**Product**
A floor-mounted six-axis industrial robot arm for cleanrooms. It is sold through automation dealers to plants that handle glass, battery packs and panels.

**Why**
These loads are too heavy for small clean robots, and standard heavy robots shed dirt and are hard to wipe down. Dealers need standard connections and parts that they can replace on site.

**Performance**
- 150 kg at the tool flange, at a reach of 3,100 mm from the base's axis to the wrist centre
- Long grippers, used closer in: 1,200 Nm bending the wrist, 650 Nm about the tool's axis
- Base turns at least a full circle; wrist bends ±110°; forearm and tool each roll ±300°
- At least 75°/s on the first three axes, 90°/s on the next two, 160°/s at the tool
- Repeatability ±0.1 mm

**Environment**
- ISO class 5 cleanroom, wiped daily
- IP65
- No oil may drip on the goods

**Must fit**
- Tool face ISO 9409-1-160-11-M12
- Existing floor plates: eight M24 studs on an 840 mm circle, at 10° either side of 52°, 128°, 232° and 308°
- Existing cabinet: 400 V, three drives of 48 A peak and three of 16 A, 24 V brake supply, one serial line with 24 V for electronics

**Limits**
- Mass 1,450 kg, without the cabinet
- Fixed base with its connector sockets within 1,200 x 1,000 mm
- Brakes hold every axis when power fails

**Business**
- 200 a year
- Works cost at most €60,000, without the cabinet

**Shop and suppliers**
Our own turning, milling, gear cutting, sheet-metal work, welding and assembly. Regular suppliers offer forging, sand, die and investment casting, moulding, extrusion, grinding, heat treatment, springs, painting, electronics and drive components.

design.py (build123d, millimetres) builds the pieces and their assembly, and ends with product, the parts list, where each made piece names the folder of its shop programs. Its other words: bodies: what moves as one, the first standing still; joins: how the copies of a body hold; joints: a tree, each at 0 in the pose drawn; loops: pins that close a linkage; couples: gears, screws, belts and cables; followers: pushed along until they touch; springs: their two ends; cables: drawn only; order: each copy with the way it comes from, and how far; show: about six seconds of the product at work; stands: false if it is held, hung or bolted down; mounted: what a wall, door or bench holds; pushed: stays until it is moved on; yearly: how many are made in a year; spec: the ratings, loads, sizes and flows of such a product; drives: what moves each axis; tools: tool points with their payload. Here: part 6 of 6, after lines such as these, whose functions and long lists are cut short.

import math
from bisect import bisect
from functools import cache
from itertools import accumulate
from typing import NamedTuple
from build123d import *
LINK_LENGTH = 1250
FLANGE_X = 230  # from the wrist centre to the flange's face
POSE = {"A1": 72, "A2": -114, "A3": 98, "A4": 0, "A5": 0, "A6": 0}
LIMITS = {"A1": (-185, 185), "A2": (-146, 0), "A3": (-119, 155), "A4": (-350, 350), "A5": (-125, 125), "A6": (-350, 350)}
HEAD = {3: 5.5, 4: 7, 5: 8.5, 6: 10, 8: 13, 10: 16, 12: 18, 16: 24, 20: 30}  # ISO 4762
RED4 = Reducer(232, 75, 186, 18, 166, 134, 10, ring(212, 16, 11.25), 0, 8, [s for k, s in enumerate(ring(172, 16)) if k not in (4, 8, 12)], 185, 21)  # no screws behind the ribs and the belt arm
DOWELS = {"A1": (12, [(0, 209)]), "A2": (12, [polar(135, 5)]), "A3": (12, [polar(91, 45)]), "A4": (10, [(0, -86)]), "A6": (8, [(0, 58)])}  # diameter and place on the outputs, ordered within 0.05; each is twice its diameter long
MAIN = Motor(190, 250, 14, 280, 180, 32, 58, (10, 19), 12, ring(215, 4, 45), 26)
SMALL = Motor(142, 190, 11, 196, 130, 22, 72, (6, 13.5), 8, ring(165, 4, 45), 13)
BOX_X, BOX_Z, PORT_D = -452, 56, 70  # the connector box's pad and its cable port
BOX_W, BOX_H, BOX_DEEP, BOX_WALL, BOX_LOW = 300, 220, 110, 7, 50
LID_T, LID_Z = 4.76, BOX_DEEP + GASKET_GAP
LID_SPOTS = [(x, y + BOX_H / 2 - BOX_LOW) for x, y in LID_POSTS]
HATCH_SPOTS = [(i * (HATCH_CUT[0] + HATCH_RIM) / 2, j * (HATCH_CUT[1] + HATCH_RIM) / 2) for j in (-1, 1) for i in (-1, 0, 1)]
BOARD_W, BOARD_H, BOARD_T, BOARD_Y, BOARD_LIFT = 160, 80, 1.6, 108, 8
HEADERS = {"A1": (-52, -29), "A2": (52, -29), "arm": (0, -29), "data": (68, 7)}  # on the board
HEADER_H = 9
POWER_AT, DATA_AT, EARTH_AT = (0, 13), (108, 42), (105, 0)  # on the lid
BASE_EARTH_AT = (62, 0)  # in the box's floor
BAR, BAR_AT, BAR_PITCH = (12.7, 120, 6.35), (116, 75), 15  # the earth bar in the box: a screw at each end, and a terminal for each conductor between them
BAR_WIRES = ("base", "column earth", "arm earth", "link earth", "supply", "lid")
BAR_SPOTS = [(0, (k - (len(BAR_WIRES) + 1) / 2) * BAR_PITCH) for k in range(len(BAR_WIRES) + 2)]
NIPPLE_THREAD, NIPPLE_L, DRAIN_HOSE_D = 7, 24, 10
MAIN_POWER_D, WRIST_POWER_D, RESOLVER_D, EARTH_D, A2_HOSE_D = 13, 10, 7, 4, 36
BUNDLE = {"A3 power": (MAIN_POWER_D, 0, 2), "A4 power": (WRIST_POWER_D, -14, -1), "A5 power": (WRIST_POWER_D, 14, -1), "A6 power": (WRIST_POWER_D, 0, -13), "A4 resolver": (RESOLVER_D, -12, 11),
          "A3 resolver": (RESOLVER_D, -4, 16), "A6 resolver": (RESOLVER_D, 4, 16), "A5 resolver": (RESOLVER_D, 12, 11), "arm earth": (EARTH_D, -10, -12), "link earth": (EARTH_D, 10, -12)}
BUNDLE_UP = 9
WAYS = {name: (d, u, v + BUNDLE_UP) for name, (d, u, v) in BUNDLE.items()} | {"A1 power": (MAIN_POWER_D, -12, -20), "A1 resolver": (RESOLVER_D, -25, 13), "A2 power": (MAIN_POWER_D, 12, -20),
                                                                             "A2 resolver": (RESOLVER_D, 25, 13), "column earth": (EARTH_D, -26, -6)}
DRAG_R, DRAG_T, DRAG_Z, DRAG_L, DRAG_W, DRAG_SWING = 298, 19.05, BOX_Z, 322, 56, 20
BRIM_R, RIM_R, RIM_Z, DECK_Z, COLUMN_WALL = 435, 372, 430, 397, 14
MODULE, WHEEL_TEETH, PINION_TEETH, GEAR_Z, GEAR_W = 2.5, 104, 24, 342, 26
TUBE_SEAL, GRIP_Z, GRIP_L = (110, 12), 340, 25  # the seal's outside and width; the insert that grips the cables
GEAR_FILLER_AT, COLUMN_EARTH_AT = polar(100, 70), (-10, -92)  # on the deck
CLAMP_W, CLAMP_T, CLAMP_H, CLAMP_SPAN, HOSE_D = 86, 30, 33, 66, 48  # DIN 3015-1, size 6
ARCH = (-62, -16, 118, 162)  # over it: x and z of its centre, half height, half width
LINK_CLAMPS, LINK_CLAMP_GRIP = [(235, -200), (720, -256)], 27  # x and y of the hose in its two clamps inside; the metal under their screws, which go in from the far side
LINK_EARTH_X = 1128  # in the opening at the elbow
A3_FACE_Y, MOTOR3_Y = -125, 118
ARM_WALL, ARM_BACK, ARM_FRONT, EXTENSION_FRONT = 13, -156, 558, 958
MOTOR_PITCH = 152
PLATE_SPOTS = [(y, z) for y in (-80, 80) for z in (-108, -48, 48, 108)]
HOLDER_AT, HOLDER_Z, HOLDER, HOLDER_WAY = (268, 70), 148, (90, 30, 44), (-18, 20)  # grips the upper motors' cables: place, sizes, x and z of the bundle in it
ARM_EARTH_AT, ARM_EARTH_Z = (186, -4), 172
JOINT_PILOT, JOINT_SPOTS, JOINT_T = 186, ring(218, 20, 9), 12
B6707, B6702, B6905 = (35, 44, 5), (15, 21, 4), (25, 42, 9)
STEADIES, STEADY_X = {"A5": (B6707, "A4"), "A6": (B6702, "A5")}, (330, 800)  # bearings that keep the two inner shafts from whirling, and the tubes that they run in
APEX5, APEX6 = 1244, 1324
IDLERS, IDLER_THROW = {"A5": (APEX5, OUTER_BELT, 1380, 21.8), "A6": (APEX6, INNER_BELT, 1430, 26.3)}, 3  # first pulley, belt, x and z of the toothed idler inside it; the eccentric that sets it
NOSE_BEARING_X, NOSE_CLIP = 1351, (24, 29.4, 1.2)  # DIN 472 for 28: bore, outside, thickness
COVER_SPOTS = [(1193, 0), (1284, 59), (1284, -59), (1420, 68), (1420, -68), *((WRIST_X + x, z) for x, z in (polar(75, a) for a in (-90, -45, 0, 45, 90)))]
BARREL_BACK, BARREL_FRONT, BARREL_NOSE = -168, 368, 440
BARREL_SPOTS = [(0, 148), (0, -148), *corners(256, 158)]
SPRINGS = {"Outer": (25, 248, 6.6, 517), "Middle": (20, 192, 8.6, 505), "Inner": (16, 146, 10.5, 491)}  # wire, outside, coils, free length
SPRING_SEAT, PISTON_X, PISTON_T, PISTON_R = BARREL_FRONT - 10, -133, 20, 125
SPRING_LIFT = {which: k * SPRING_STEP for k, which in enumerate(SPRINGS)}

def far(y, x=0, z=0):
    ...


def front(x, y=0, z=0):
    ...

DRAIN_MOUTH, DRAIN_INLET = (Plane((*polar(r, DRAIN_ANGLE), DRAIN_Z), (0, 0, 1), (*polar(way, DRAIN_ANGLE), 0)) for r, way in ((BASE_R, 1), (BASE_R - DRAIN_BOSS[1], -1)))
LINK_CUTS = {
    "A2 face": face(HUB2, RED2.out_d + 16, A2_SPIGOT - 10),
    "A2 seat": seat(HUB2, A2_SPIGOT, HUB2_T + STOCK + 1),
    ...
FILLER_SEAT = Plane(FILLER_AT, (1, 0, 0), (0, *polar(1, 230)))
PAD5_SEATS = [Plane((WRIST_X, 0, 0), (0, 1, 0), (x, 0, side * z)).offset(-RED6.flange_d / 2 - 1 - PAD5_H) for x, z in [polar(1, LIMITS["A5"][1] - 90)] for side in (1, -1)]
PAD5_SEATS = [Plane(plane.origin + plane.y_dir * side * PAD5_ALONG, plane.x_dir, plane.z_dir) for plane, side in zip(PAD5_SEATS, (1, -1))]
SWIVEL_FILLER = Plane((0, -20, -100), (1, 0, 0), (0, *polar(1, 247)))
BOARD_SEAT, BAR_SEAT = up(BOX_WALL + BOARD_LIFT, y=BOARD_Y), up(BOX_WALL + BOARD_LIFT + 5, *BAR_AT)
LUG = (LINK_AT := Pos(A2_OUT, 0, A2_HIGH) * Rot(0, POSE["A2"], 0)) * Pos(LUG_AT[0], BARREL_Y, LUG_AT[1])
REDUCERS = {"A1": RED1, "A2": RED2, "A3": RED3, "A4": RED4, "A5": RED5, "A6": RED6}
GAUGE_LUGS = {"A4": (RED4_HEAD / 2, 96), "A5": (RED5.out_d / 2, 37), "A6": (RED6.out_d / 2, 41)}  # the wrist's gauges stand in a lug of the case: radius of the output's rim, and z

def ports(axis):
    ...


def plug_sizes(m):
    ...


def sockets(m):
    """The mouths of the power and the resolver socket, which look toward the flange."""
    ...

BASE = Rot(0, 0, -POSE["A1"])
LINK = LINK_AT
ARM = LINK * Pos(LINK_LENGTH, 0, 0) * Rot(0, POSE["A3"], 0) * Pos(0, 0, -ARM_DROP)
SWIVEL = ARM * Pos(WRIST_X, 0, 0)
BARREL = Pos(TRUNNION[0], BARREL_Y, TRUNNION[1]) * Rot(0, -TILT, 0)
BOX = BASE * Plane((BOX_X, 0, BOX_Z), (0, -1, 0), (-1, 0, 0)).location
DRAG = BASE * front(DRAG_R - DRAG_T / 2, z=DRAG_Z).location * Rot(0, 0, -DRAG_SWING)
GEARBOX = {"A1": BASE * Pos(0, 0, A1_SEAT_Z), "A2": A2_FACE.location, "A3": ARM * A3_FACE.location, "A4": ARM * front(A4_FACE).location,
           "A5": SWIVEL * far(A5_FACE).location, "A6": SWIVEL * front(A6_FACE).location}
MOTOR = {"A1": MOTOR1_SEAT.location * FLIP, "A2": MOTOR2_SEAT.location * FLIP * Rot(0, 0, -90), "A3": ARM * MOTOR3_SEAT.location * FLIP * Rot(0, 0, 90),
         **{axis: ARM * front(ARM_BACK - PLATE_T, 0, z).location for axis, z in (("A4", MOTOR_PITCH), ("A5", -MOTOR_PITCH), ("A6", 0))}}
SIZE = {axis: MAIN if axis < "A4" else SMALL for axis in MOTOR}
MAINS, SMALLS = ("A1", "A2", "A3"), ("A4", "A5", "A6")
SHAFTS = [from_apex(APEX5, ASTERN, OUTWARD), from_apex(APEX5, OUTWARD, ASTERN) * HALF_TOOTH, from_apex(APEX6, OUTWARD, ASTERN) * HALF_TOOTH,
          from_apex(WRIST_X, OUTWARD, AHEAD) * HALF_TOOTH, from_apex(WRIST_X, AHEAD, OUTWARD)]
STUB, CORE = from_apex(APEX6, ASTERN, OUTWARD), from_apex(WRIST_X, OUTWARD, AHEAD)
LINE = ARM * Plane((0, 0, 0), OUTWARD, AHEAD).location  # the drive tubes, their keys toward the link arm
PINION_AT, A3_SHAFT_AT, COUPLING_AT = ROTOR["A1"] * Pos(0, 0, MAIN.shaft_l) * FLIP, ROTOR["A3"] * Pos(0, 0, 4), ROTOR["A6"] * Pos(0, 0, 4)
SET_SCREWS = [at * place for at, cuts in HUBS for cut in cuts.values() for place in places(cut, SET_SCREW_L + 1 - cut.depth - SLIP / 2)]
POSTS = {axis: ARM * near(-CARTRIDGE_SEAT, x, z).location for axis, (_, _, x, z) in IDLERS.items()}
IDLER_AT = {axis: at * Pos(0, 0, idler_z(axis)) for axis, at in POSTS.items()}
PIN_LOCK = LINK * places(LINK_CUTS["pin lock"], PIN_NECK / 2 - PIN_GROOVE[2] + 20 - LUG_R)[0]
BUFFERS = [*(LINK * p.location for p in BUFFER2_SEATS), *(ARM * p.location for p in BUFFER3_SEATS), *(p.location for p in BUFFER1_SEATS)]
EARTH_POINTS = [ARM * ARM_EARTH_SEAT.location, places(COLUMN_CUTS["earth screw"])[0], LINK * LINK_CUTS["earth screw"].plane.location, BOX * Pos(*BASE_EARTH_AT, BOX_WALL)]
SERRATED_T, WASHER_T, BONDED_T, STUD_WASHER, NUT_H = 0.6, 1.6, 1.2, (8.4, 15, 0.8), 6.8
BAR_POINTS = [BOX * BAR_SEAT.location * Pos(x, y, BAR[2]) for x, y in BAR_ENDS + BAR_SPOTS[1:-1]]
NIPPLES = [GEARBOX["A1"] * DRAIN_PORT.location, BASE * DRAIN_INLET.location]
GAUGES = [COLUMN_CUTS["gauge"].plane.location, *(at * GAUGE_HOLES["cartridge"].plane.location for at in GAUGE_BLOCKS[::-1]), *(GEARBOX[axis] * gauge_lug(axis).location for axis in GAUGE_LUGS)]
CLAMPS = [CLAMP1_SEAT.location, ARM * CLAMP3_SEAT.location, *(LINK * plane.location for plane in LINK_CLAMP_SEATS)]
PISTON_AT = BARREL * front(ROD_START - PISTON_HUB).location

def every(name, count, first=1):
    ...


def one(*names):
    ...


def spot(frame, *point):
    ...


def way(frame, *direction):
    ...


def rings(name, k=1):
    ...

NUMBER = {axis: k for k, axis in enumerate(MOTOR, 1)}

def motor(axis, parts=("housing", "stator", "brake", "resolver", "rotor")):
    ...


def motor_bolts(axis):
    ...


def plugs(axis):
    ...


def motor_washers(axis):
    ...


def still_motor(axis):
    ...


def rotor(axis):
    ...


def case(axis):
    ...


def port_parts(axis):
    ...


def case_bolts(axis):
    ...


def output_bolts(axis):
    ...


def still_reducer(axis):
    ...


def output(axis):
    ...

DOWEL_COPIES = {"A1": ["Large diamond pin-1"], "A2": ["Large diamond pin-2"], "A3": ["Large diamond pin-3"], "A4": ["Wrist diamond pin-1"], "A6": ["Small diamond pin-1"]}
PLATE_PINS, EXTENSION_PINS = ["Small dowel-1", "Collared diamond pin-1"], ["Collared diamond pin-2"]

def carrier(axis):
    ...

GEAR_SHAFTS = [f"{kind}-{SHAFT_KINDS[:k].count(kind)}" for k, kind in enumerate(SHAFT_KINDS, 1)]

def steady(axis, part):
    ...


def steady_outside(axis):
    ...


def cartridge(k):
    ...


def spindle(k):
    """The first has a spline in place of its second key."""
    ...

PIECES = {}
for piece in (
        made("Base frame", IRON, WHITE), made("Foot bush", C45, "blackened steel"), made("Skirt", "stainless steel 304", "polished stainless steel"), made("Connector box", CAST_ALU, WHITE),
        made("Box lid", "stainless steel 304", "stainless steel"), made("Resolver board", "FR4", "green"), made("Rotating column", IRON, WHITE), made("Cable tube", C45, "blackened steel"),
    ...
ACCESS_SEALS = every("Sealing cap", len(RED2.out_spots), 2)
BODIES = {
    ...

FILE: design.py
    "arm": [*one("Arm housing", "Gauge block", "Cable holder", "Earth screw", "Serrated washer", "Motor plate", "Arm extension", "A4 housing", "Tube bearing outer ring", "Pulley bearing outer ring"),
            *still_reducer("A3"), *still_reducer("A4"), *(c for a in ("A3", *SMALLS) for c in still_motor(a)), *every("Stop buffer", 2, 3), *every("Gauge screw", 2), *every("Holder screw", 2),
            *every("Plate screw", len(PLATE_SPOTS)), *PLATE_PINS, *every("Access cap", 2, 3), *every("Extension screw", len(JOINT_SPOTS)), *every("Clamp half", 2, 3), *every("Clamp screw", 2, 3), *every("Rear belt", 2),
            *one("Tube support", "Clamp cover"), *every("Support screw", 4), *every("Extension washer", len(JOINT_SPOTS)), *EXTENSION_PINS],
    "wrist": [*one("Wrist body", "Filler cap", "Cover gasket", "Side cover", "Centring cap", "Access cap-5", "Sealing cap", "Nose circlip", "Stub bearing outer ring", "Swivel bearing inner ring"), *carrier("A4"), *carrier("A5"),
              *every("Cover screw", len(COVER_SPOTS)), *every("Cover plug", 2), *every("Cap screw", 4), *every("Wrist buffer", 2), *(c for k in (1, 2, 3, 4) for c in cartridge(k)),
              *(f"{a} {part}-1" for a in IDLERS for part in ("belt", "idler post", "idler screw")), *every("Idler inner ring", 2), *every("Circlip", 2)],
    "swivel": [*one("Swivel housing", "Swivel bearing outer ring", "Swivel seal", "Oil plug-14"), *still_reducer("A5"), *still_reducer("A6"), *cartridge(5)],
    "flange": ["Tool flange-1", *carrier("A6")],
    "barrel": [*one("Barrel", "Barrel lid", "Rod guide", "Rod wiper", "Outer spring", "Middle spring", "Inner spring"), *every("Barrel screw", len(BARREL_SPOTS)), *every("Vent filter", 4), *every("Rod bush", 2),
               *every("Trunnion bearing outer ring", 2)],
    "rod": [*one("Piston rod", "Spring piston", "Piston screw", "Rod eye", "Eye stud", "Eye bearing outer ring", "Eye circlip")],
    "drag stop": one("Drag stop"),
    "A1 centre gear": one("A1 reducer input", "Tube seal"),
    "A1 rotor": [rotor("A1"), "A1 pinion-1", "Set screw-1"],
    "A2 rotor": [rotor("A2"), "A2 reducer input-1"],
    "A3 rotor": [rotor("A3"), *one("A3 input shaft", "Set screw-2", "Large key", "A3 reducer input")],
    "A4 rotor": [rotor("A4"), "Motor pulley-1", "Set screw-3"],
    "A4 tube": [*one("A4 drive tube", "A4 tube pulley", "A4 reducer input", "Tube bearing inner ring", "Pulley bearing outer ring-2", "Low key-10", "Long key"), *steady_outside("A5")],
    "A5 rotor": [rotor("A5"), "Motor pulley-2", "Set screw-4"],
    "A5 tube": [*one("A5 drive tube", "A5 tube pulley", "Low key-11", "Core seal", "Stub bearing outer ring-2"), *every("Pulley bearing inner ring", 2), *spindle(1),
                *steady("A5", "inner ring"), *steady_outside("A6")],
    "A5 cross shaft": [*spindle(2), "Wrist pulley-1"],
    "A5 core shaft": one("A5 core shaft", "Core pulley", "Small key-2", "A5 reducer input", "Draw screw", "Core bearing outer ring"),
    "A6 rotor": [rotor("A6"), *one("Set screw-5", "A6 coupling", "A6 drive shaft", "A6 socket", "A6 stub shaft", "Stub mitre gear", "Small key", "Stub shim", "Stub spacer", "Stub washer", "Stub screw"),
                 *every("Stub bearing inner ring", 2), *steady("A6", "inner ring")],
    "A6 cross shaft": [*spindle(3), "Wrist pulley-2"],
    "A6 hollow shaft": [*spindle(4), "Wrist pulley-3", "Core seal-2", "Core bearing inner ring-1"],
    "A6 input shaft": [*spindle(5), "A6 reducer input-1"],
    "A5 idler": ["A5 idler pulley-1", "Idler outer ring-1"],
    "A6 idler": ["A6 idler pulley-1", "Idler outer ring-2"],
}

JOINS = [[a, b, "press"] for a, b in (
    *((bush, "Base frame-1") for bush in every("Foot bush", 8)), ("Tube seal-1", "A1 reducer input-1"), ("Port grommet-1", "Connector box-1"), ("Tube grommet-1", "Cable tube-1"), ("Large key-1", "A3 input shaft-1"),
    *((cap, "Rotating column-1") for cap in ACCESS_SEALS), ("A4 tube pulley-1", "A4 drive tube-1"), ("A5 tube pulley-1", "A5 drive tube-1"),
    ("Pulley bearing outer ring-1", "Tube support-1"), ("Pulley bearing inner ring-1", "A5 tube pulley-1"), ("Pulley bearing inner ring-2", "A5 tube pulley-1"),
    ("Tube bearing outer ring-1", "A4 housing-1"), ("Tube bearing inner ring-1", "A4 drive tube-1"), ("Low key-10", "A4 drive tube-1"), ("Long key-1", "A4 drive tube-1"), ("Low key-11", "A5 drive tube-1"),
    *((part, spindle(k)[0]) for k in range(1, 6) for part in spindle(k)[1:]), *((part, cartridge(k)[0]) for k in range(1, 6) for part in cartridge(k)[1:4]),
    *((f"Wrist pulley-{k}", GEAR_SHAFTS[k]) for k in (1, 2, 3)), ("Core pulley-1", "A5 core shaft-1"), ("Small key-2", "A5 core shaft-1"),
    *((part, "A6 stub shaft-1") for part in one("Stub mitre gear", "Small key", "Stub bearing inner ring", "Stub bearing inner ring-2")), ("Stub bearing outer ring-1", "Wrist body-1"), ("Sealing cap-1", "Wrist body-1"),
    ("Core seal-1", GEAR_SHAFTS[0]), ("Stub bearing outer ring-2", GEAR_SHAFTS[0]), ("Core seal-2", GEAR_SHAFTS[3]), ("Core bearing inner ring-1", GEAR_SHAFTS[3]),
    ("Swivel bearing outer ring-1", "Swivel housing-1"), ("Swivel seal-1", "Swivel housing-1"),
    *((f"Idler {side} ring-{k}", f"{axis} idler {part}-1") for k, axis in enumerate(IDLERS, 1) for side, part in (("inner", "post"), ("outer", "pulley"))),
    *((pin, f"{axis} reducer output-1") for axis, pins in DOWEL_COPIES.items() for pin in pins), *((pin, "Arm housing-1") for pin in PLATE_PINS + EXTENSION_PINS),
    *(pair for axis in STEADIES for pair in zip(steady(axis, "outer ring"), steady(axis, "sleeve"))),
    *((cord, f"{tube} drive tube-1") for axis, (_, tube) in STEADIES.items() for cord in steady(axis, "O-ring")),
    ("Rod guide-1", "Barrel-1"), *((part, "Rod guide-1") for part in ("Rod wiper-1", *every("Rod bush", 2))), ("Eye pin-1", "Link arm-1"),
    ("Eye bearing outer ring-1", "Rod eye-1"), ("Eye bearing inner ring-1", "Eye pin-1"), *((part, "Barrel-1") for part in every("Trunnion bearing outer ring", 2)))]
JOINS += [[part, shaft, "glue"] for shaft, parts in (("A5 drive tube-1", steady("A5", "inner ring")), ("A6 drive shaft-1", [*steady("A6", "inner ring"), "A6 socket-1"])) for part in parts]  # retaining compound
# These two pulleys slide by hand over bearings that are already pressed on, so no force passes the balls; medium-strength retaining compound, with activator, keeps the rings from creeping
JOINS += [["Pulley bearing outer ring-2", "A4 tube pulley-1", "glue"], ["Core bearing outer ring-1", "Core pulley-1", "glue"]]
JOINS += [[f"Circlip-{k}", f"{axis} idler post-1", "snap"] for k, axis in enumerate(IDLERS, 1)] + [["Nose circlip-1", "Wrist body-1", "snap"], ["Eye circlip-1", "Rod eye-1", "snap"]]
JOINS += [["Swivel bearing inner ring-1", "Bearing cartridge-4", "press"]]


def hinge(name, on_body, moves, frame, z=0, flip=1):
    joint = {"name": name, "type": "hinge", "on": on_body, "moves": moves, "at": spot(frame, 0, 0, z), "axis": way(frame, 0, 0, flip)}
    return joint | ({"range": [end - POSE[name] for end in LIMITS[name]]} if name in LIMITS else {})


def spins(name, on_body, frame, z=0):
    return hinge(name, on_body, name, frame, z)


# Buffers stand just past the ranges of A1, A2, A3 and A5, and the controller brakes the axes before them. They and their lugs bear the drives' peak torque; after a blow at speed they are renewed.
JOINTS = [
    hinge("A1", "base", "column", GEARBOX["A1"]), hinge("A2", "column", "link arm", GEARBOX["A2"], flip=-1), hinge("A3", "link arm", "arm", GEARBOX["A3"], flip=-1),
    hinge("A4", "arm", "wrist", GEARBOX["A4"]), hinge("A5", "wrist", "swivel", SWIVEL * far(0).location), hinge("A6", "swivel", "flange", GEARBOX["A6"]),
    hinge("barrel swing", "column", "barrel", BARREL * far(0).location) | {"range": [-22, 9]},
    {"name": "rod stroke", "type": "slide", "on": "barrel", "moves": "rod", "at": spot(BARREL, BARREL_NOSE, 0, 0), "axis": way(BARREL, 1, 0, 0), "range": [-12, 228]},
    hinge("drag stop", "base", "drag stop", DRAG, DRAG_T / 2) | {"range": [0, 2 * DRAG_SWING], "holds_by": "load"},
    # The A5 tube and the A6 rotor with its shaft have bearings in both the arm and the wrist, and are hinged on the wrist; likewise the two shafts on the A5 axis, on the swivel
    spins("A1 centre gear", "column", GEARBOX["A1"]), spins("A1 rotor", "column", MOTOR["A1"]), spins("A2 rotor", "column", MOTOR["A2"]), spins("A3 rotor", "arm", MOTOR["A3"]),
    spins("A4 rotor", "arm", MOTOR["A4"]), spins("A4 tube", "arm", LINE, EXTENSION_FRONT), spins("A5 rotor", "arm", MOTOR["A5"]), spins("A5 tube", "wrist", LINE, APEX5 - 80),
    spins("A5 cross shaft", "wrist", SHAFTS[1], 80), spins("A5 core shaft", "swivel", CORE, -60), spins("A6 rotor", "wrist", LINE, NOSE_BEARING_X), spins("A6 cross shaft", "wrist", SHAFTS[2], 80),
    spins("A6 hollow shaft", "swivel", SHAFTS[3], 80), spins("A6 input shaft", "swivel", SHAFTS[4], 80), *(spins(f"{axis} idler", "wrist", at, B6905[2] / 2) for axis, at in IDLER_AT.items()),
]


def geared(follows, drive, ratio, follower, driver):
    return {"follows": follows, "drive": drive, "ratio": ratio, "between": [follower, driver]}


def reduced(follows, axis, sign):
    return geared(follows, axis, sign * REDUCERS[axis].ratio, f"{axis} reducer input-1", f"{axis} reducer output-1") | {"unit": True}


def belted(follows, drive, follower, driver, band):
    return {"follows": follows, "drive": drive, "between": [follower, driver], "belt": band}


COUPLES = [
    reduced("A1 centre gear", "A1", -1), geared("A1 rotor", "A1 centre gear", WHEEL_TEETH / PINION_TEETH, "A1 pinion-1", "A1 reducer input-1"),
    reduced("A2 rotor", "A2", -1), reduced("A3 rotor", "A3", 1),
    reduced("A4 tube", "A4", -1), belted("A4 rotor", "A4 tube", "Motor pulley-1", "A4 tube pulley-1", "Rear belt-1"),
    reduced("A5 core shaft", "A5", 1), belted("A5 cross shaft", "A5 core shaft", "Wrist pulley-1", "Core pulley-1", "A5 belt-1"),
    geared("A5 tube", "A5 cross shaft", 1, "Mitre gear-1", "Mitre gear-2"), belted("A5 rotor", "A5 tube", "Motor pulley-2", "A5 tube pulley-1", "Rear belt-2"),
    reduced("A6 input shaft", "A6", -1), geared("A6 hollow shaft", "A6 input shaft", -1, "Mitre gear-4", "Mitre gear-5"),
    belted("A6 cross shaft", "A6 hollow shaft", "Wrist pulley-2", "Wrist pulley-3", "A6 belt-1"), geared("A6 rotor", "A6 cross shaft", 1, "Stub mitre gear-1", "Mitre gear-3"),
    *(belted(f"{axis} idler", f"{axis} cross shaft", f"{axis} idler pulley-1", f"Wrist pulley-{k}", f"{axis} belt-1") for k, axis in enumerate(IDLERS, 1)),
]

# At the joint: the motor's torque times the ratio, less the gearing's losses, and no more than the reducer's rating. The A6 motor turns with A5 as well as with A4
DRIVES = [{"joint": axis, "by": motor(axis, ("housing", "rotor")), "rated": rated, "peak": peak, "speed": speed, "brake": True} | more for axis, rated, peak, speed, more in (
    ("A1", 7000, 15000, 86, {}), ("A2", 7000, 15000, 84, {}), ("A3", 5000, 12500, 84, {}), ("A4", 1550, 3900, 100, {}), ("A5", 1400, 3900, 110, {"with": "A4"}), ("A6", 800, 2000, 184, {"with": "A4"}))]


# ---------------------------------------------------------------- order of assembly
def put(parts, frame, direction, travel):
    return {"put": one(*parts) if parts[0][0] != "@" else parts, "from": way(frame, *direction), "travel": travel}


def group(name, first, *steps):
    return {"group": name, "steps": [{"put": one(*first)}, *steps]}


def sideways(part, frame, lift, direction, travel):
    """In from the side, then down its own axis."""
    return {"put": [part], "path": [way(frame, 0, 0, lift), way(frame, *(travel * v for v in direction))]}


def through_mouth(part, x, z, lift):
    """In at the link arm's shoulder opening, across, and down its own axis."""
    return {"put": [part], "path": [way(LINK, 0, -lift, 0), way(LINK, ARCH[0] - x, 0, ARCH[1] - z), way(LINK, 0, -300, 0)]}


def wrist_screw(k):
    """Those beside the belt arm slide in from above or below, the others radially."""
    x, y = RED4.out_spots[k - 1]
    return sideways(f"A4 output screw-{k}", ARM * front(0).location, 30.5, (0, math.copysign(1, y), 0) if x < -75 else tuple(Vector(x, y).normalized()), 120)


X, Y, Z, BACK_X, BACK_Y, BACK_Z = (1, 0, 0), (0, 1, 0), (0, 0, 1), (-1, 0, 0), (0, -1, 0), (0, 0, -1)
HERE = Location()


def gauge_step(axis):
    return put([f"Gauge cartridge-{NUMBER[axis]}"], GAUGES[NUMBER[axis] - 1], Z, 80 if axis == "A1" else 50)


def buffer_steps(*numbers):
    return [put([f"Stop buffer-{k}"], BUFFERS[k - 1], Z, 22) for k in numbers]


def earth_steps(k, travel=60):
    return [put([part], EARTH_POINTS[k - 1], Z, travel) for part in (f"Serrated washer-{k}", "Base earth screw" if k == 4 else f"Earth screw-{k}")]


def link_clamp_steps(k, opening):
    """A clamp goes in at the link arm's opening at that x, and is screwed down from outside."""
    path = [way(LINK, 0, -5, 0), way(LINK, opening - LINK_CLAMPS[k - 1][0], 0, 0), way(LINK, 0, -260, 0)]
    return [*({"put": [part], "path": path} for part in (*every("Clamp half", 2, 2 * k + 3), f"Clamp nut plate-{k}")), put(every("Link clamp screw", 2, 2 * k - 1), LINK, Y, 120)]


def steady_steps(axis):
    """Each bearing is pressed into its sleeve, and glued on its shaft."""
    return [step for k in (1, 2) for step in (group(f"{axis} steady {k}", [f"{axis} steady sleeve-{k}"], put(rings(f"{axis} steady", k), ARM, BACK_X, 20), put([f"{axis} steady O-ring-{2 * k - 1}"], ARM, BACK_X, 20),
                                                    put([f"{axis} steady O-ring-{2 * k}"], ARM, X, 20)), put([f"@{axis} steady {k}"], ARM, X, 850))]


def idler_steps(axis, k):
    """Once the belt is on, the post is turned until it is tight."""
    return [group(f"{axis} idler pulley", [f"{axis} idler pulley"], put(rings("Idler", k), POSTS[axis], BACK_Z, 30)),
            group(f"{axis} idler", [f"{axis} idler post"], put([f"@{axis} idler pulley"], POSTS[axis], Z, 30), put([f"Circlip-{k}"], POSTS[axis], Z, 20)),
            put([f"@{axis} idler"], POSTS[axis], Z, 70), put([f"{axis} idler screw"], POSTS[axis], Z, 70), {"put": [f"{axis} belt-1"], "in_place": "wound"}]


def reducer_steps(axis, travel):
    unit = [*case(axis), *output(axis), f"{axis} reducer input-1"]
    steps = [put([part], GEARBOX[axis] * port.location, Z, 20) for part, port in zip(port_parts(axis), ports(axis))]
    steps += [gauge_step(axis)] if axis in GAUGE_LUGS else []
    steps += [put(DOWEL_COPIES[axis], GEARBOX[axis], Z, 30)] if axis in DOWELS else []
    steps += [put([f"{axis} O-ring-1"], GEARBOX[axis], BACK_Z, 130)] if axis in MAINS else []
    steps += [put(["Tube seal"], HERE, Z, 30)] if axis == "A1" else []
    return [group(f"{axis} reducer", unit, *steps), put([f"@{axis} reducer"], GEARBOX[axis], Z, travel), put(case_bolts(axis), GEARBOX[axis], Z, 170 if axis == "A4" else 90)]


def motor_steps(axis, *fitted, travel=120):
    return [group(f"{axis} motor", motor(axis), put(plugs(axis), MOTOR[axis], Z, 15), *fitted), put([f"@{axis} motor"], MOTOR[axis], BACK_Z, travel),
            *(put(parts, MOTOR[axis], BACK_Z, 300) for parts in (motor_washers(axis), motor_bolts(axis)) if parts)]


def tighten(k):
    return put([f"Set screw-{k}"], SET_SCREWS[k - 1], Z, 15)


def cartridge_steps(k, *more):
    """Builds a gear shaft into its cartridge, and sets that into its housing."""
    at, (shaft, gear, _, _, gear_key, *end_keys) = SHAFTS[k - 1], spindle(k)
    return [group(f"cartridge {k}", [shaft], put([gear_key], at, X, 20), put([gear], at, Z, 150), put(rings("Gear bearing", 2 * k - 1), at, Z, 130), put([cartridge(k)[0]], at, Z, 130),
                  put([f"Gear seal-{k}"], at, Z, 80), put(rings("Gear bearing", 2 * k), at, Z, 70), *(put([end_key], at, X, 20) for end_key in end_keys), *more,
                  put([f"Cartridge shim-{k}"], at, BACK_Z, 130)),
            put([f"@cartridge {k}"], at, Z, 300 if k == 1 else 130), put(cartridge(k)[5:], at, Z, 60)]


# The base stands on an open stand until the A1 screws are in from below. The counterbalance is closed in a press, against 3 kN, and pinned with the link arm near upright; grease holds the eye's spacer till it drops into its spot face.
# The rear belts are tightened by shifting their motors, to a pitch that is measured through the capped ports; the wrist's by their idlers.
ORDER = [
    {"put": ["Base frame-1"]}, put(every("Foot bush", 8), HERE, Z, 300), put(["Drag stop"], DRAG, Y, 360), put(["Drag stop screw"], BASE, BACK_X, 60),
    *reducer_steps("A1", 200), *(put([f"Drain nipple-{k}"], at, Z, 20) for k, at in enumerate(NIPPLES, 1)), put(["Oil plug-15"], BASE * DRAIN_MOUTH.location, Z, 20),
    put(["Skirt"], HERE, Z, 300), put(every("Skirt screw", 6), HERE, Z, 30),
    put(["Connector box"], BOX, Z, 30), put([*every("Box screw", 4), "Port grommet"], BOX, Z, 160), *earth_steps(4, 160), put(["Resolver board"], BOX, Z, 130), put(every("Board screw", 4), BOX, Z, 130),
    put(["Earth bar"], BOX, Z, 130), put(every("Serrated washer", len(BAR_POINTS), 5), BOX, Z, 130), put(every("Bar screw", 2) + every("Terminal screw", len(BAR_WIRES)), BOX, Z, 130),
    group("lid", ["Box lid"], put(["Motor connector", "Data socket"], BOX, Z, 40), put(every("Connector screw", 4), BOX, Z, 40), put(["Socket nut", "Stud washer"], BOX, BACK_Z, 40),
          put(["Earth stud"], BOX, BACK_Z, 40), *(put([part], BOX, Z, 40) for part in ("Bonded seal", "Earth nut", "Stud washer-2", "Earth nut-2"))),
    put(["Lid gasket"], BOX, Z, 30), put(["@lid"], BOX, Z, 60), put(every("Lid screw", len(LID_SPOTS)), BOX, Z, 30),
    put(["Hatch gasket"], BOX, Z, 40), put(["Hatch"], BOX, Z, 40), put(every("Hatch screw", len(HATCH_SPOTS)), BOX, Z, 30),

    group("column", ["Rotating column"], put(every("Lashing eye", 2), HERE, BACK_Z, 60), put(every("Eye screw", 4), HERE, BACK_Z, 60), *buffer_steps(5, 6)),
    put(["@column"], HERE, Z, 100), put(output_bolts("A1"), HERE, BACK_Z, 360), put(["Cable tube"], HERE, Z, 600), put(every("Tube screw", 4), HERE, Z, 60),
    gauge_step("A1"), put(["Tube grommet", *every("Access cap", 2), "Oil plug-13"], HERE, Z, 90), *earth_steps(2),
    *motor_steps("A1", put(["A1 pinion"], MOTOR["A1"], Z, 70), tighten(1), travel=400), put(["Clamp half"], HERE, Z, 60), put(["Clamp half-2"], HERE, Z, 60), put(every("Clamp screw", 2), HERE, Z, 100),
    *reducer_steps("A2", 600), put(["Gauge block-2"], HERE, BACK_Y, 30), put(every("Gauge screw", 2, 3), HERE, BACK_Y, 60), gauge_step("A2"),
    group("link arm", ["Link arm"], *buffer_steps(1, 2), *earth_steps(3), *link_clamp_steps(1, 0), *link_clamp_steps(2, LINK_LENGTH),
          {"put": ["A2 clamp ring-1"], "path": [way(LINK, 0, -66, 0), way(LINK, 0, -30, -20), way(LINK, 0, -85, 0), way(LINK, -420, -60, 0)]}, put(every("Ring screw", 2), HERE, BACK_Y, 300)),
    put(["@link arm"], HERE, BACK_Y, 500), put(output_bolts("A2"), HERE, Y, 420), put(ACCESS_SEALS, HERE, Y, 200), *motor_steps("A2", travel=260), through_mouth("Cover spacer-1", 0, 0, 75),
    {"put": ["Hub cover-1"], "path": [way(LINK, 0, -60, 0), way(LINK, 0, -30, -20), way(LINK, 0, -85, 0), way(LINK, -420, -60, 0)]}, through_mouth("Hub cover screw-1", 0, 0, 90),

    group("guide", ["Rod guide"], put(["Rod bush"], BARREL, BACK_X, 50), put(["Rod bush-2"], BARREL, X, 60)),
    group("counterbalance", ["Barrel"], put(["@guide"], BARREL, X, 310), put(["Rod wiper", *every("Vent filter", 4)], BARREL, X, 30),
          put(rings("Trunnion bearing"), BARREL, BACK_Y, 40), put(rings("Trunnion bearing", 2), BARREL, Y, 40),
          *(put([f"{which} spring"], BARREL, BACK_X, 600) for which in reversed(SPRINGS)),
          group("rod", ["Piston rod"], put(["Spring piston"], BARREL, BACK_X, 30), put(["Piston screw"], BARREL, BACK_X, 90)), put(["@rod"], BARREL, BACK_X, 700),
          put(["Eye stud"], BARREL, X, 40), group("eye", ["Rod eye"], put(rings("Eye bearing"), BARREL, BACK_Y, 50), put(["Eye circlip"], BARREL, BACK_Y, 20), put(["Eye spacer"], BARREL, Y, 20)), put(["@eye"], BARREL, X, 40),
          put(["Barrel lid"], BARREL, BACK_X, 30), put(every("Barrel screw", len(BARREL_SPOTS)), BARREL, BACK_X, 30)),
    {"put": ["@counterbalance"], "path": [way(BARREL, 0, -1.75, 0), way(BARREL, -1000, 0, 0)]}, put(["Trunnion pin"], HERE, BACK_Y, 60), put(["Trunnion pin-2"], HERE, Y, 60),
    put(every("Trunnion screw", 3), HERE, BACK_Y, 30), put(every("Trunnion screw", 3, 4), HERE, Y, 30), put(["Eye pin"], HERE, BACK_Y, 150), put(["Pin lock screw"], PIN_LOCK, Z, 50),

    group("arm", ["Arm housing"], *buffer_steps(3, 4), *reducer_steps("A3", 130), put(["Gauge block"], ARM, BACK_Y, 30), put(every("Gauge screw", 2), ARM, BACK_Y, 60), gauge_step("A3"),
          *(put([part], CLAMPS[1], Z, 60) for part in ("Clamp half-3", "Clamp half-4", "Clamp cover")), put(every("Clamp screw", 2, 3), CLAMPS[1], Z, 100),
          put(["Cable holder"], ARM, Z, 60), put(every("Holder screw", 2), ARM, Z, 100), *earth_steps(1),
          put(PLATE_PINS, ARM, BACK_X, 30), put(every("Access cap", 2, 3), ARM, Y, 30),
          put(EXTENSION_PINS, ARM, X, 30), put(["Arm extension"], ARM, X, 30),
          *(sideways(f"Extension {part}-{k}", ARM * front(0).location, lift, tuple(Vector(at).normalized()), 40) for part, lift in (("washer", 2), ("screw", 30.5)) for k, at in enumerate(JOINT_SPOTS, 1)),
          group("A4 tube", ["A4 drive tube"], put(["Low key-10"], LINE, X, 20), put(["A4 tube pulley"], ARM, BACK_X, 60)),
          group("A6 shaft", ["A6 drive shaft"], *steady_steps("A6"), put(["A6 socket"], ARM, X, 40)), group("support", ["Tube support"], put(rings("Pulley bearing"), ARM, X, 30)),
          group("A5 tube", ["A5 drive tube"], put(["@A6 shaft"], ARM, BACK_X, 1200), put(["Low key-11"], LINE, X, 20), put(["A5 tube pulley"], ARM, BACK_X, 80), put(rings("Pulley bearing", 2), ARM, X, 1300),
                *steady_steps("A5"), put(["@A4 tube"], ARM, X, 1300), put(["@support"], ARM, BACK_X, 30)),
          group("drive", ["Motor plate"], put(["@A5 tube"], ARM, X, 30), put(every("Support screw", 4), ARM, BACK_X, 30),
                *motor_steps("A4", put(["Motor pulley"], ARM, X, 90), tighten(3)), *motor_steps("A5", put(["Motor pulley-2"], ARM, X, 90), tighten(4)),
                {"put": ["Rear belt-2"], "in_place": "wound"}, {"put": ["Rear belt-1"], "in_place": "wound"}),
          put(["@drive"], ARM, BACK_X, 1300), put(every("Plate screw", len(PLATE_SPOTS)), ARM, BACK_X, 240), *motor_steps("A6", put(["A6 coupling"], ARM, X, 90), tighten(5), travel=310),
          group("A4 housing", ["A4 housing"], put(rings("Tube bearing"), ARM, BACK_X, 30)), put(["@A4 housing"], ARM, X, 200), put(["Long key"], LINE, X, 120), *reducer_steps("A4", 200),
          *motor_steps("A3", put(["A3 input shaft"], MOTOR["A3"], Z, 70), tighten(2), put(["Large key"], A3_SHAFT_AT, X, 20), travel=260), put(["A3 friction shim"], ARM, BACK_Y, 60)),
    put(["@arm"], HERE, Y, 100), put(["A3 clamp ring"], HERE, BACK_Y, 220), put(output_bolts("A3"), HERE, BACK_Y, 220),

    group("wrist", ["Wrist body"], put(["Filler cap"], ARM * FILLER_SEAT.location, Z, 30), put(rings("Stub bearing"), ARM, X, 260), put(["Nose circlip"], ARM, X, 260),
          *(put([f"Wrist buffer-{k}"], ARM * plane.location, Z, 30) for k, plane in enumerate(PAD5_SEATS, 1)),
          group("stub", ["A6 stub shaft"], put(["Small key"], STUB, X, 20), *(put([part], ARM, X, 100) for part in ("Stub mitre gear", "Stub shim", "Stub spacer"))), put(["@stub"], ARM, BACK_X, 260),
          *(put([part], ARM, X, 260) for part in ("Stub washer", "Stub screw", "Sealing cap")),
          *cartridge_steps(1, put(rings("Stub bearing", 2), SHAFTS[0], BACK_Z, 40), put(["Core seal"], SHAFTS[0], BACK_Z, 40)),
          *cartridge_steps(2, put(["Wrist pulley"], SHAFTS[1], Z, 30)), *cartridge_steps(3, put(["Wrist pulley-2"], SHAFTS[2], Z, 30)),
          group("swivel", ["Swivel housing"], put(["Oil plug-14"], SWIVEL * SWIVEL_FILLER.location, Z, 20), put(["Swivel seal"], ARM, BACK_Y, 40), put(rings("Swivel bearing"), ARM, BACK_Y, 30), *cartridge_steps(5), *reducer_steps("A6", 60), *reducer_steps("A5", 80)),
          put(["@swivel"], ARM, X, 260), put(["Centring cap"], ARM, Y, 40), put(every("Cap screw", 4) + output_bolts("A5"), ARM, Y, 50),
          *cartridge_steps(4, put(["Wrist pulley-3"], SHAFTS[3], Z, 40), put(rings("Core bearing"), SHAFTS[3], Z, 30), put(["Core seal-2"], SHAFTS[3], BACK_Z, 40)), *idler_steps("A6", 2),
          group("core", ["A5 core shaft"], put(["Small key-2"], CORE, X, 20), put(["Core pulley"], CORE, Z, 40)), put(["@core"], CORE, Z, 270),
          put(["Draw screw"], ARM, Y, 90), put(["Access cap-5"], ARM, Y, 30), *idler_steps("A5", 1),
          put(["Tool flange"], ARM, X, 30), put(output_bolts("A6"), ARM, X, 60)),
    put(["@wrist"], ARM, X, 140), *(wrist_screw(k) for k in sorted(range(1, len(RED4.out_spots) + 1), key=lambda k: RED4.out_spots[k - 1][0])),
    put(["Cover gasket"], ARM, BACK_Y, 70), put(["Side cover"], ARM, BACK_Y, 70), put(every("Cover screw", len(COVER_SPOTS)) + every("Cover plug", 2), ARM, BACK_Y, 70),
]


# ---------------------------------------------------------------- cables
def through(name, frame, *points):
    """Points of a cable on one body, each with the way that the cable runs there."""
    return [[name, spot(frame, *p[:3]), way(frame, *Vector(p[3:]).normalized())] for p in points]


def laid(d, *legs):
    """Points of a cable that is laid round corners; a leg is a body, a frame and corners in that frame."""
    names, at = zip(*((name, (frame * Pos(*p)).position) for name, frame, *points in legs for p in points))
    runs = [(b - a).normalized() for a, b in zip(at, at[1:])]
    out = [(names[0], at[0], runs[0])]
    for k in range(1, len(at) - 1):
        room = min((at[k] - at[k - 1]).length / (1 if k == 1 else 2), (at[k + 1] - at[k]).length / (1 if k == len(at) - 2 else 2))
        reach = min(3.6 * d * math.tan(math.radians(runs[k - 1].get_angle(runs[k])) / 2) + d / 2, room - 1)
        out += [(names[k], at[k] - runs[k - 1] * reach, runs[k - 1]), (names[k], at[k] + runs[k] * reach, runs[k])]
    return [[name, [round(v, 2) for v in p], [round(v, 4) for v in run]] for name, p, run in [*out, (names[-1], at[-1], runs[-1])]]


def strand(line, u, v, first, last=None):
    """One cable of a bundle that follows a line. first is where u points at the start; with last, the bundle twists evenly until u points there."""
    runs, across = [Vector(run).normalized() for _, _, run in line], [Vector(first)]
    for a, b in zip(runs, runs[1:]):
        across.append(across[-1].rotate(Axis((0, 0, 0), a.cross(b)), a.get_angle(b)) if a.get_angle(b) > 0.1 else across[-1])
    twist = across[-1].get_signed_angle(Vector(last), runs[-1]) if last else 0
    along = [0, *accumulate(math.dist(a[1], b[1]) for a, b in zip(line, line[1:]))]
    across = [side.rotate(Axis((0, 0, 0), run), twist * s / along[-1]) for side, run, s in zip(across, runs, along)]
    return [[name, [round(c, 2) for c in Vector(p) + side * u + side.cross(ahead) * v], run] for (name, p, run), side, ahead in zip(line, across, runs)]


def plug_lead(axis, k, straight):
    """The last leg of a cable: into a motor's power plug (0) or resolver plug (1)."""
    reach = plug_sizes(SIZE[axis])[k].reach
    return "column" if axis < "A3" else "arm", MOTOR[axis] * sockets(SIZE[axis])[k].location, (0, 0, reach + straight), (0, 0, reach)


def header(name, shift=0):
    x, y = HEADERS[name]
    return [(x + shift, y + BOARD_Y, HEADER_Z), (x + shift, y + BOARD_Y, HEADER_Z + 44)]


def terminal(name, z):
    """From a conductor's own screw on the earth bar out to z."""
    return [(BAR_AT[0], BAR_AT[1] + BAR_SPOTS[BAR_WIRES.index(name) + 1][1], level) for level in (BAR_SEAT.origin.Z + BAR[2] + SERRATED_T + 5, z)]


CONNECTOR_Z, HEADER_Z = LID_Z + LID_T - 20, BOX_WALL + BOARD_LIFT + BOARD_T + HEADER_H
STARTS = {"A1 resolver": header("A1"), "A2 resolver": header("A2"), **{name: header("arm", 1.25 * u) for name, (_, u, _) in BUNDLE.items() if "resolver" in name},
          **{name: terminal(name, z) for name, z in (("column earth", 56), ("arm earth", 62), ("link earth", 50))}}
LOOP = laid(22, ("base", BASE, *((x, y, BOX_Z) for x, y in ((BOX_X + 42, 0), (-300, 0), (-170, -230), (190, -200), (200, 0), (0, 0)))), ("column", HERE, (0, 0, GRIP_Z - 2)))  # the slack in the base


def up_the_tube(name):
    """A cable from the motor connector, the board or the earth bar, through the port's grommet, round the loop, and up to the A1 tube's grommet."""
    d, u, v = WAYS[name]
    first = [*STARTS[name], (u, v, STARTS[name][-1][2])] if name in STARTS else [(u, v, CONNECTOR_Z)]
    return laid(d, ("base", BOX, *first, (u, v, 0))) + strand(LOOP, u, v, way(BOX, *X), Y)


def on_the_column(name, top, *legs):
    d, u, v = WAYS[name]
    return up_the_tube(name) + laid(d, ("column", HERE, (v, u, GRIP_Z + GRIP_L), (v, u, top)), *legs)


def in_clamp(name, k, along=1, past=0):
    return through(name, CLAMPS[k], (0, past, CLAMP_H, 0, along, 0))


# The hose is clamped on each side of A2 and of A3. At the shoulder 805 mm of it bow out past the counterbalance's fork; at the elbow 1330 mm are free, from half way up the link arm, and stand in a loop outside its face.
HOSE = [*through("column", HERE, (128, -58, 466, 0.85, -0.55, -0.12)), *in_clamp("column", 0, -1),
        *through("column", HERE, (238, -340, 478, 0.45, -0.8, 0.4), (298, -400, 548, 0.55, -0.2, 0.8), (341, -393, 644, 0.2, 0.35, 0.9)),
        *through("link arm", LINK, (107, -223, -4, 0.9, 0.43, 0.04)), *in_clamp("link arm", 2, -1), *in_clamp("link arm", 3, -1)]
ELBOW_LOOP = [*through("link arm", LINK, (932, -252, 52, 1, -0.1, 0.1), (1095, -313, 32, 0.68, -0.65, -0.32)),
              *through("arm", ARM, (46, -470, -22, 0.36, -0.82, 0.44), (147, -550, 65, 0.84, -0.04, 0.54), (282, -468, 120, 0.48, 0.87, 0.1), (280, -300, 130, -0.4, 0.9, 0.1)),
              *in_clamp("arm", 1, past=-15), *in_clamp("arm", 1, past=24)]
HOSE += ELBOW_LOOP
A2_HOSE = through("column", HERE, (140, -12, 472, 1, -0.3, 0), (230, -36, 474, 1, 0, 0), (310, 45, 474, 0.1, 1, 0))
HOLDER_X, HOLDER_MID = HOLDER_AT[0] + HOLDER_WAY[0], HOLDER_Z + HOLDER_WAY[1]
BUNDLE_LINE = [*laid(18, ("column", HERE, (BUNDLE_UP, 0, GRIP_Z + GRIP_L), (BUNDLE_UP, 0, 484), HOSE[0][1]))[:-1], *HOSE, *through("arm", ARM, (HOLDER_X, HOLDER_AT[1] - HOLDER[1] / 2, HOLDER_MID, *Y))]
LANES = {"A3": (176, 192), "A4": (132, 148), "A5": (150, 212), "A6": (134, 202)}  # y of the power and the resolver cable on the arm's far side


def up_the_hose(name):
    return up_the_tube(name) + strand(BUNDLE_LINE, *BUNDLE[name][1:], Y, way(ARM, *X))


def upper_cable(axis, k):
    """In one length to a plug of a motor on the arm."""
    name = f"{axis} {('power', 'resolver')[k]}"
    (d, u, v), lane = BUNDLE[name], LANES[axis][k]
    x, z, behind = HOLDER_X + u, HOLDER_MID + v, 136 + 16 * k
    corners = {"A3": [], "A4": [(-110, lane, z), (-165, lane, MOTOR_PITCH + sockets(SMALL)[k].origin.Y)], "A5": [(140, lane, -104), (-120, behind, -136)], "A6": [(125, lane, -66), (-130, behind, -66)]}[axis]
    straight = MOTOR3_Y - sockets(MAIN)[k].origin.Z - plug_sizes(MAIN)[k].reach - lane if axis == "A3" else 56
    return d, up_the_hose(name) + laid(d, ("arm", ARM, (x, HOLDER_AT[1] + HOLDER[1] / 2, z), (x, lane, z), *corners), plug_lead(axis, k, straight))


WIRES = [
    (MAIN_POWER_D, on_the_column("A1 power", 440, plug_lead("A1", 0, 36))), (RESOLVER_D, on_the_column("A1 resolver", 400, ("column", HERE, (0, -48, 452), (-50, -30, 470), (-50, 40, 480)), plug_lead("A1", 1, 36))),
    *((WAYS[name][0], on_the_column(name, 472 + z, ("column", HERE, (110, 4, 472 + z)))[:-1] + [[body, [x, y, level + z], run] for body, (x, y, level), run in A2_HOSE]
       + laid(WAYS[name][0], ("column", HERE, (312, 70, 474 + z), (322 - 20 * k, 165 - 18 * k, 474 + z)), plug_lead("A2", k, (86, 110)[k]))[1:])
      for k, (name, z) in enumerate((("A2 power", 6), ("A2 resolver", -8)))),
    *(upper_cable(axis, k) for axis in ("A3", *SMALLS) for k in (0, 1)),
    (6, laid(6, ("base", BOX, *header("data"), (20, 100, 84), (DATA_AT[0] - 30, 56, 60), (*DATA_AT, 60), (*DATA_AT, LID_Z + LID_T - 14)))),  # long enough to be plugged in outside the hatch
]
EARTH_HEAD = SERRATED_T + 3
EARTH_WIRES = [  # their ring terminals are left off
    laid(EARTH_D, ("base", BOX, *terminal("supply", 74), (46, 0, 74), (46, 0, CONNECTOR_Z))),
    laid(EARTH_D, ("base", BOX, *terminal("base", 48), (*BASE_EARTH_AT, 48), (*BASE_EARTH_AT, BOX_WALL + SERRATED_T + 5))),
    laid(EARTH_D, ("base", BOX, *terminal("lid", 82), (128, 50, 82), (*EARTH_AT, 82), (*EARTH_AT, LID_Z - STUD_WASHER[2] - 8))),
    on_the_column("column earth", 430, ("column", HERE, (*COLUMN_EARTH_AT, 430), (*COLUMN_EARTH_AT, DECK_Z + SERRATED_T + 5))),
    up_the_hose("link earth")[:-len(ELBOW_LOOP) - 1] + through("link arm", LINK, (LINK_EARTH_X, LINK_CUTS["earth screw"].plane.origin.Y - SERRATED_T - 5, 0, *Y)),
    up_the_hose("arm earth")[:-1] + through("arm", ARM, (ARM_EARTH_AT[0], ARM_EARTH_AT[1] - HEAD[5] / 2, ARM_EARTH_Z + EARTH_HEAD, 0, 1, -0.1)),
]

# Supply, all from the cabinet: six servo drives (three-phase 400 V; 48 A peak each for A1 to A3, 16 A for A4 to A6) and the brake rail (24 V, 6 A) come in at the motor connector,
#   the board's rail (24 V, 0.2 A) and its RS-485 line at the data socket. The cabinet fuses them all; the board has a fuse of its own, and makes 5 V and 3.3 V.
#   A main motor draws 23 A at its rated torque and a wrist motor 6 A. Their contacts are rated for the peak, 70 A and 16 A or more; their cores for 34 A and 18 A.
# Earth: from the motor connector to the earth bar, and from there, each under a locked screw of its own, to base, column, link arm, arm and the lid's stud; and along each power cable to its motor.
# Between the port's and the tube's grommet the cables lie in a loop of 1.2 m, untwisted when A1 is at 0. They twist by 155 degrees a metre at most, and are of a type made for 360.
# Motors and brakes: each has a shielded cable of its own, in one length from the motor connector to its power plug: 4 x 4 + 2 x 1 mm2 for A1 to A3, 4 x 1.5 + 2 x 1 mm2 for A4 to A6.
#   The thin pair feeds the brake, 1 A each.
# Resolvers and winding sensors: four shielded pairs in one length from each resolver plug to the board, which excites and reads them.
#   The six primaries, 70 + j100 ohm each at 8 kHz, take 0.15 A peak at 2.3 V rms from a bridge amplifier on the 5 V rail; it loses 0.35 W, and stands 20 K over the board on its thermal pad.
# Stop: emergency stop, guard and enabling switch open two contactors in the cabinet, which cut the drives and the brake rail; the brakes then close by their springs. There is no fan.
CABLES = [*({"d": d, "finish": "black rubber", "through": points} for d, points in ((HOSE_D, HOSE), (A2_HOSE_D, A2_HOSE), *WIRES)), *({"d": EARTH_D, "finish": "yellow green plastic", "through": points} for points in EARTH_WIRES)]
CABLES += [{"d": DRAIN_HOSE_D, "finish": "black rubber", "through": laid(DRAIN_HOSE_D, ("base", NIPPLES[0], (0, 0, NIPPLE_L), (0, 0, NIPPLE_L + 34)), ("base", NIPPLES[1], (0, 0, NIPPLE_L + 34), (0, 0, NIPPLE_L)))}]  # A1's drain hose

product = {
    "name": "Six-axis cleanroom robot, 150 kg, reach 3100 mm",
    "yearly": 200,
    "pieces": PIECES,
    "bodies": BODIES,
    "joins": JOINS,
    "joints": JOINTS,
    "loops": [{"between": ["rod", "link arm"], "at": spot(LUG, 0, 0, 0), "axis": [0, 1, 0]}],
    "couples": COUPLES,
    "followers": [{"joint": "drag stop", "between": ["Drag stop-1", *every("Stop buffer", 2, 5)], "pushed": True}],
    "springs": [{"copy": f"{which} spring-1", "from": ["barrel", spot(BARREL, SPRING_SEAT - lift, 0, 0)], "to": ["rod", spot(PISTON_AT, 0, 0, lift)]} for which, lift in SPRING_LIFT.items()],
    "drives": DRIVES,
    "tools": [{"on": "Tool flange-1", "at": spot(SWIVEL, FLANGE_X, 0, 0), "payload_kg": 150}],
    "cables": CABLES,
    "order": ORDER,
    "show": [{"move": {"A1": -40, "A2": 45, "A3": 5, "A5": 55}, "seconds": 1.5}, {"move": {"A2": 62, "A3": -2, "A5": 46, "A6": 90}, "seconds": 1},
             {"move": {"A1": 30, "A2": 20, "A3": -25, "A4": 90, "A5": -75, "A6": -120}, "seconds": 2}, {"move": {axis: 0 for axis in POSE}, "seconds": 1.5}],
    "stands": False,
    "mounted": ["Base frame-1"],
    # IP65 holds for the drives and the electrics; machined joint faces without a gasket or O-ring get liquid sealant, but those at A3's friction shim stay dry
    "spec": {"grams": 1285000, "volts": 400, "ip": 65, "mates": [["Tool flange-1", "PCD 160"]]},
}
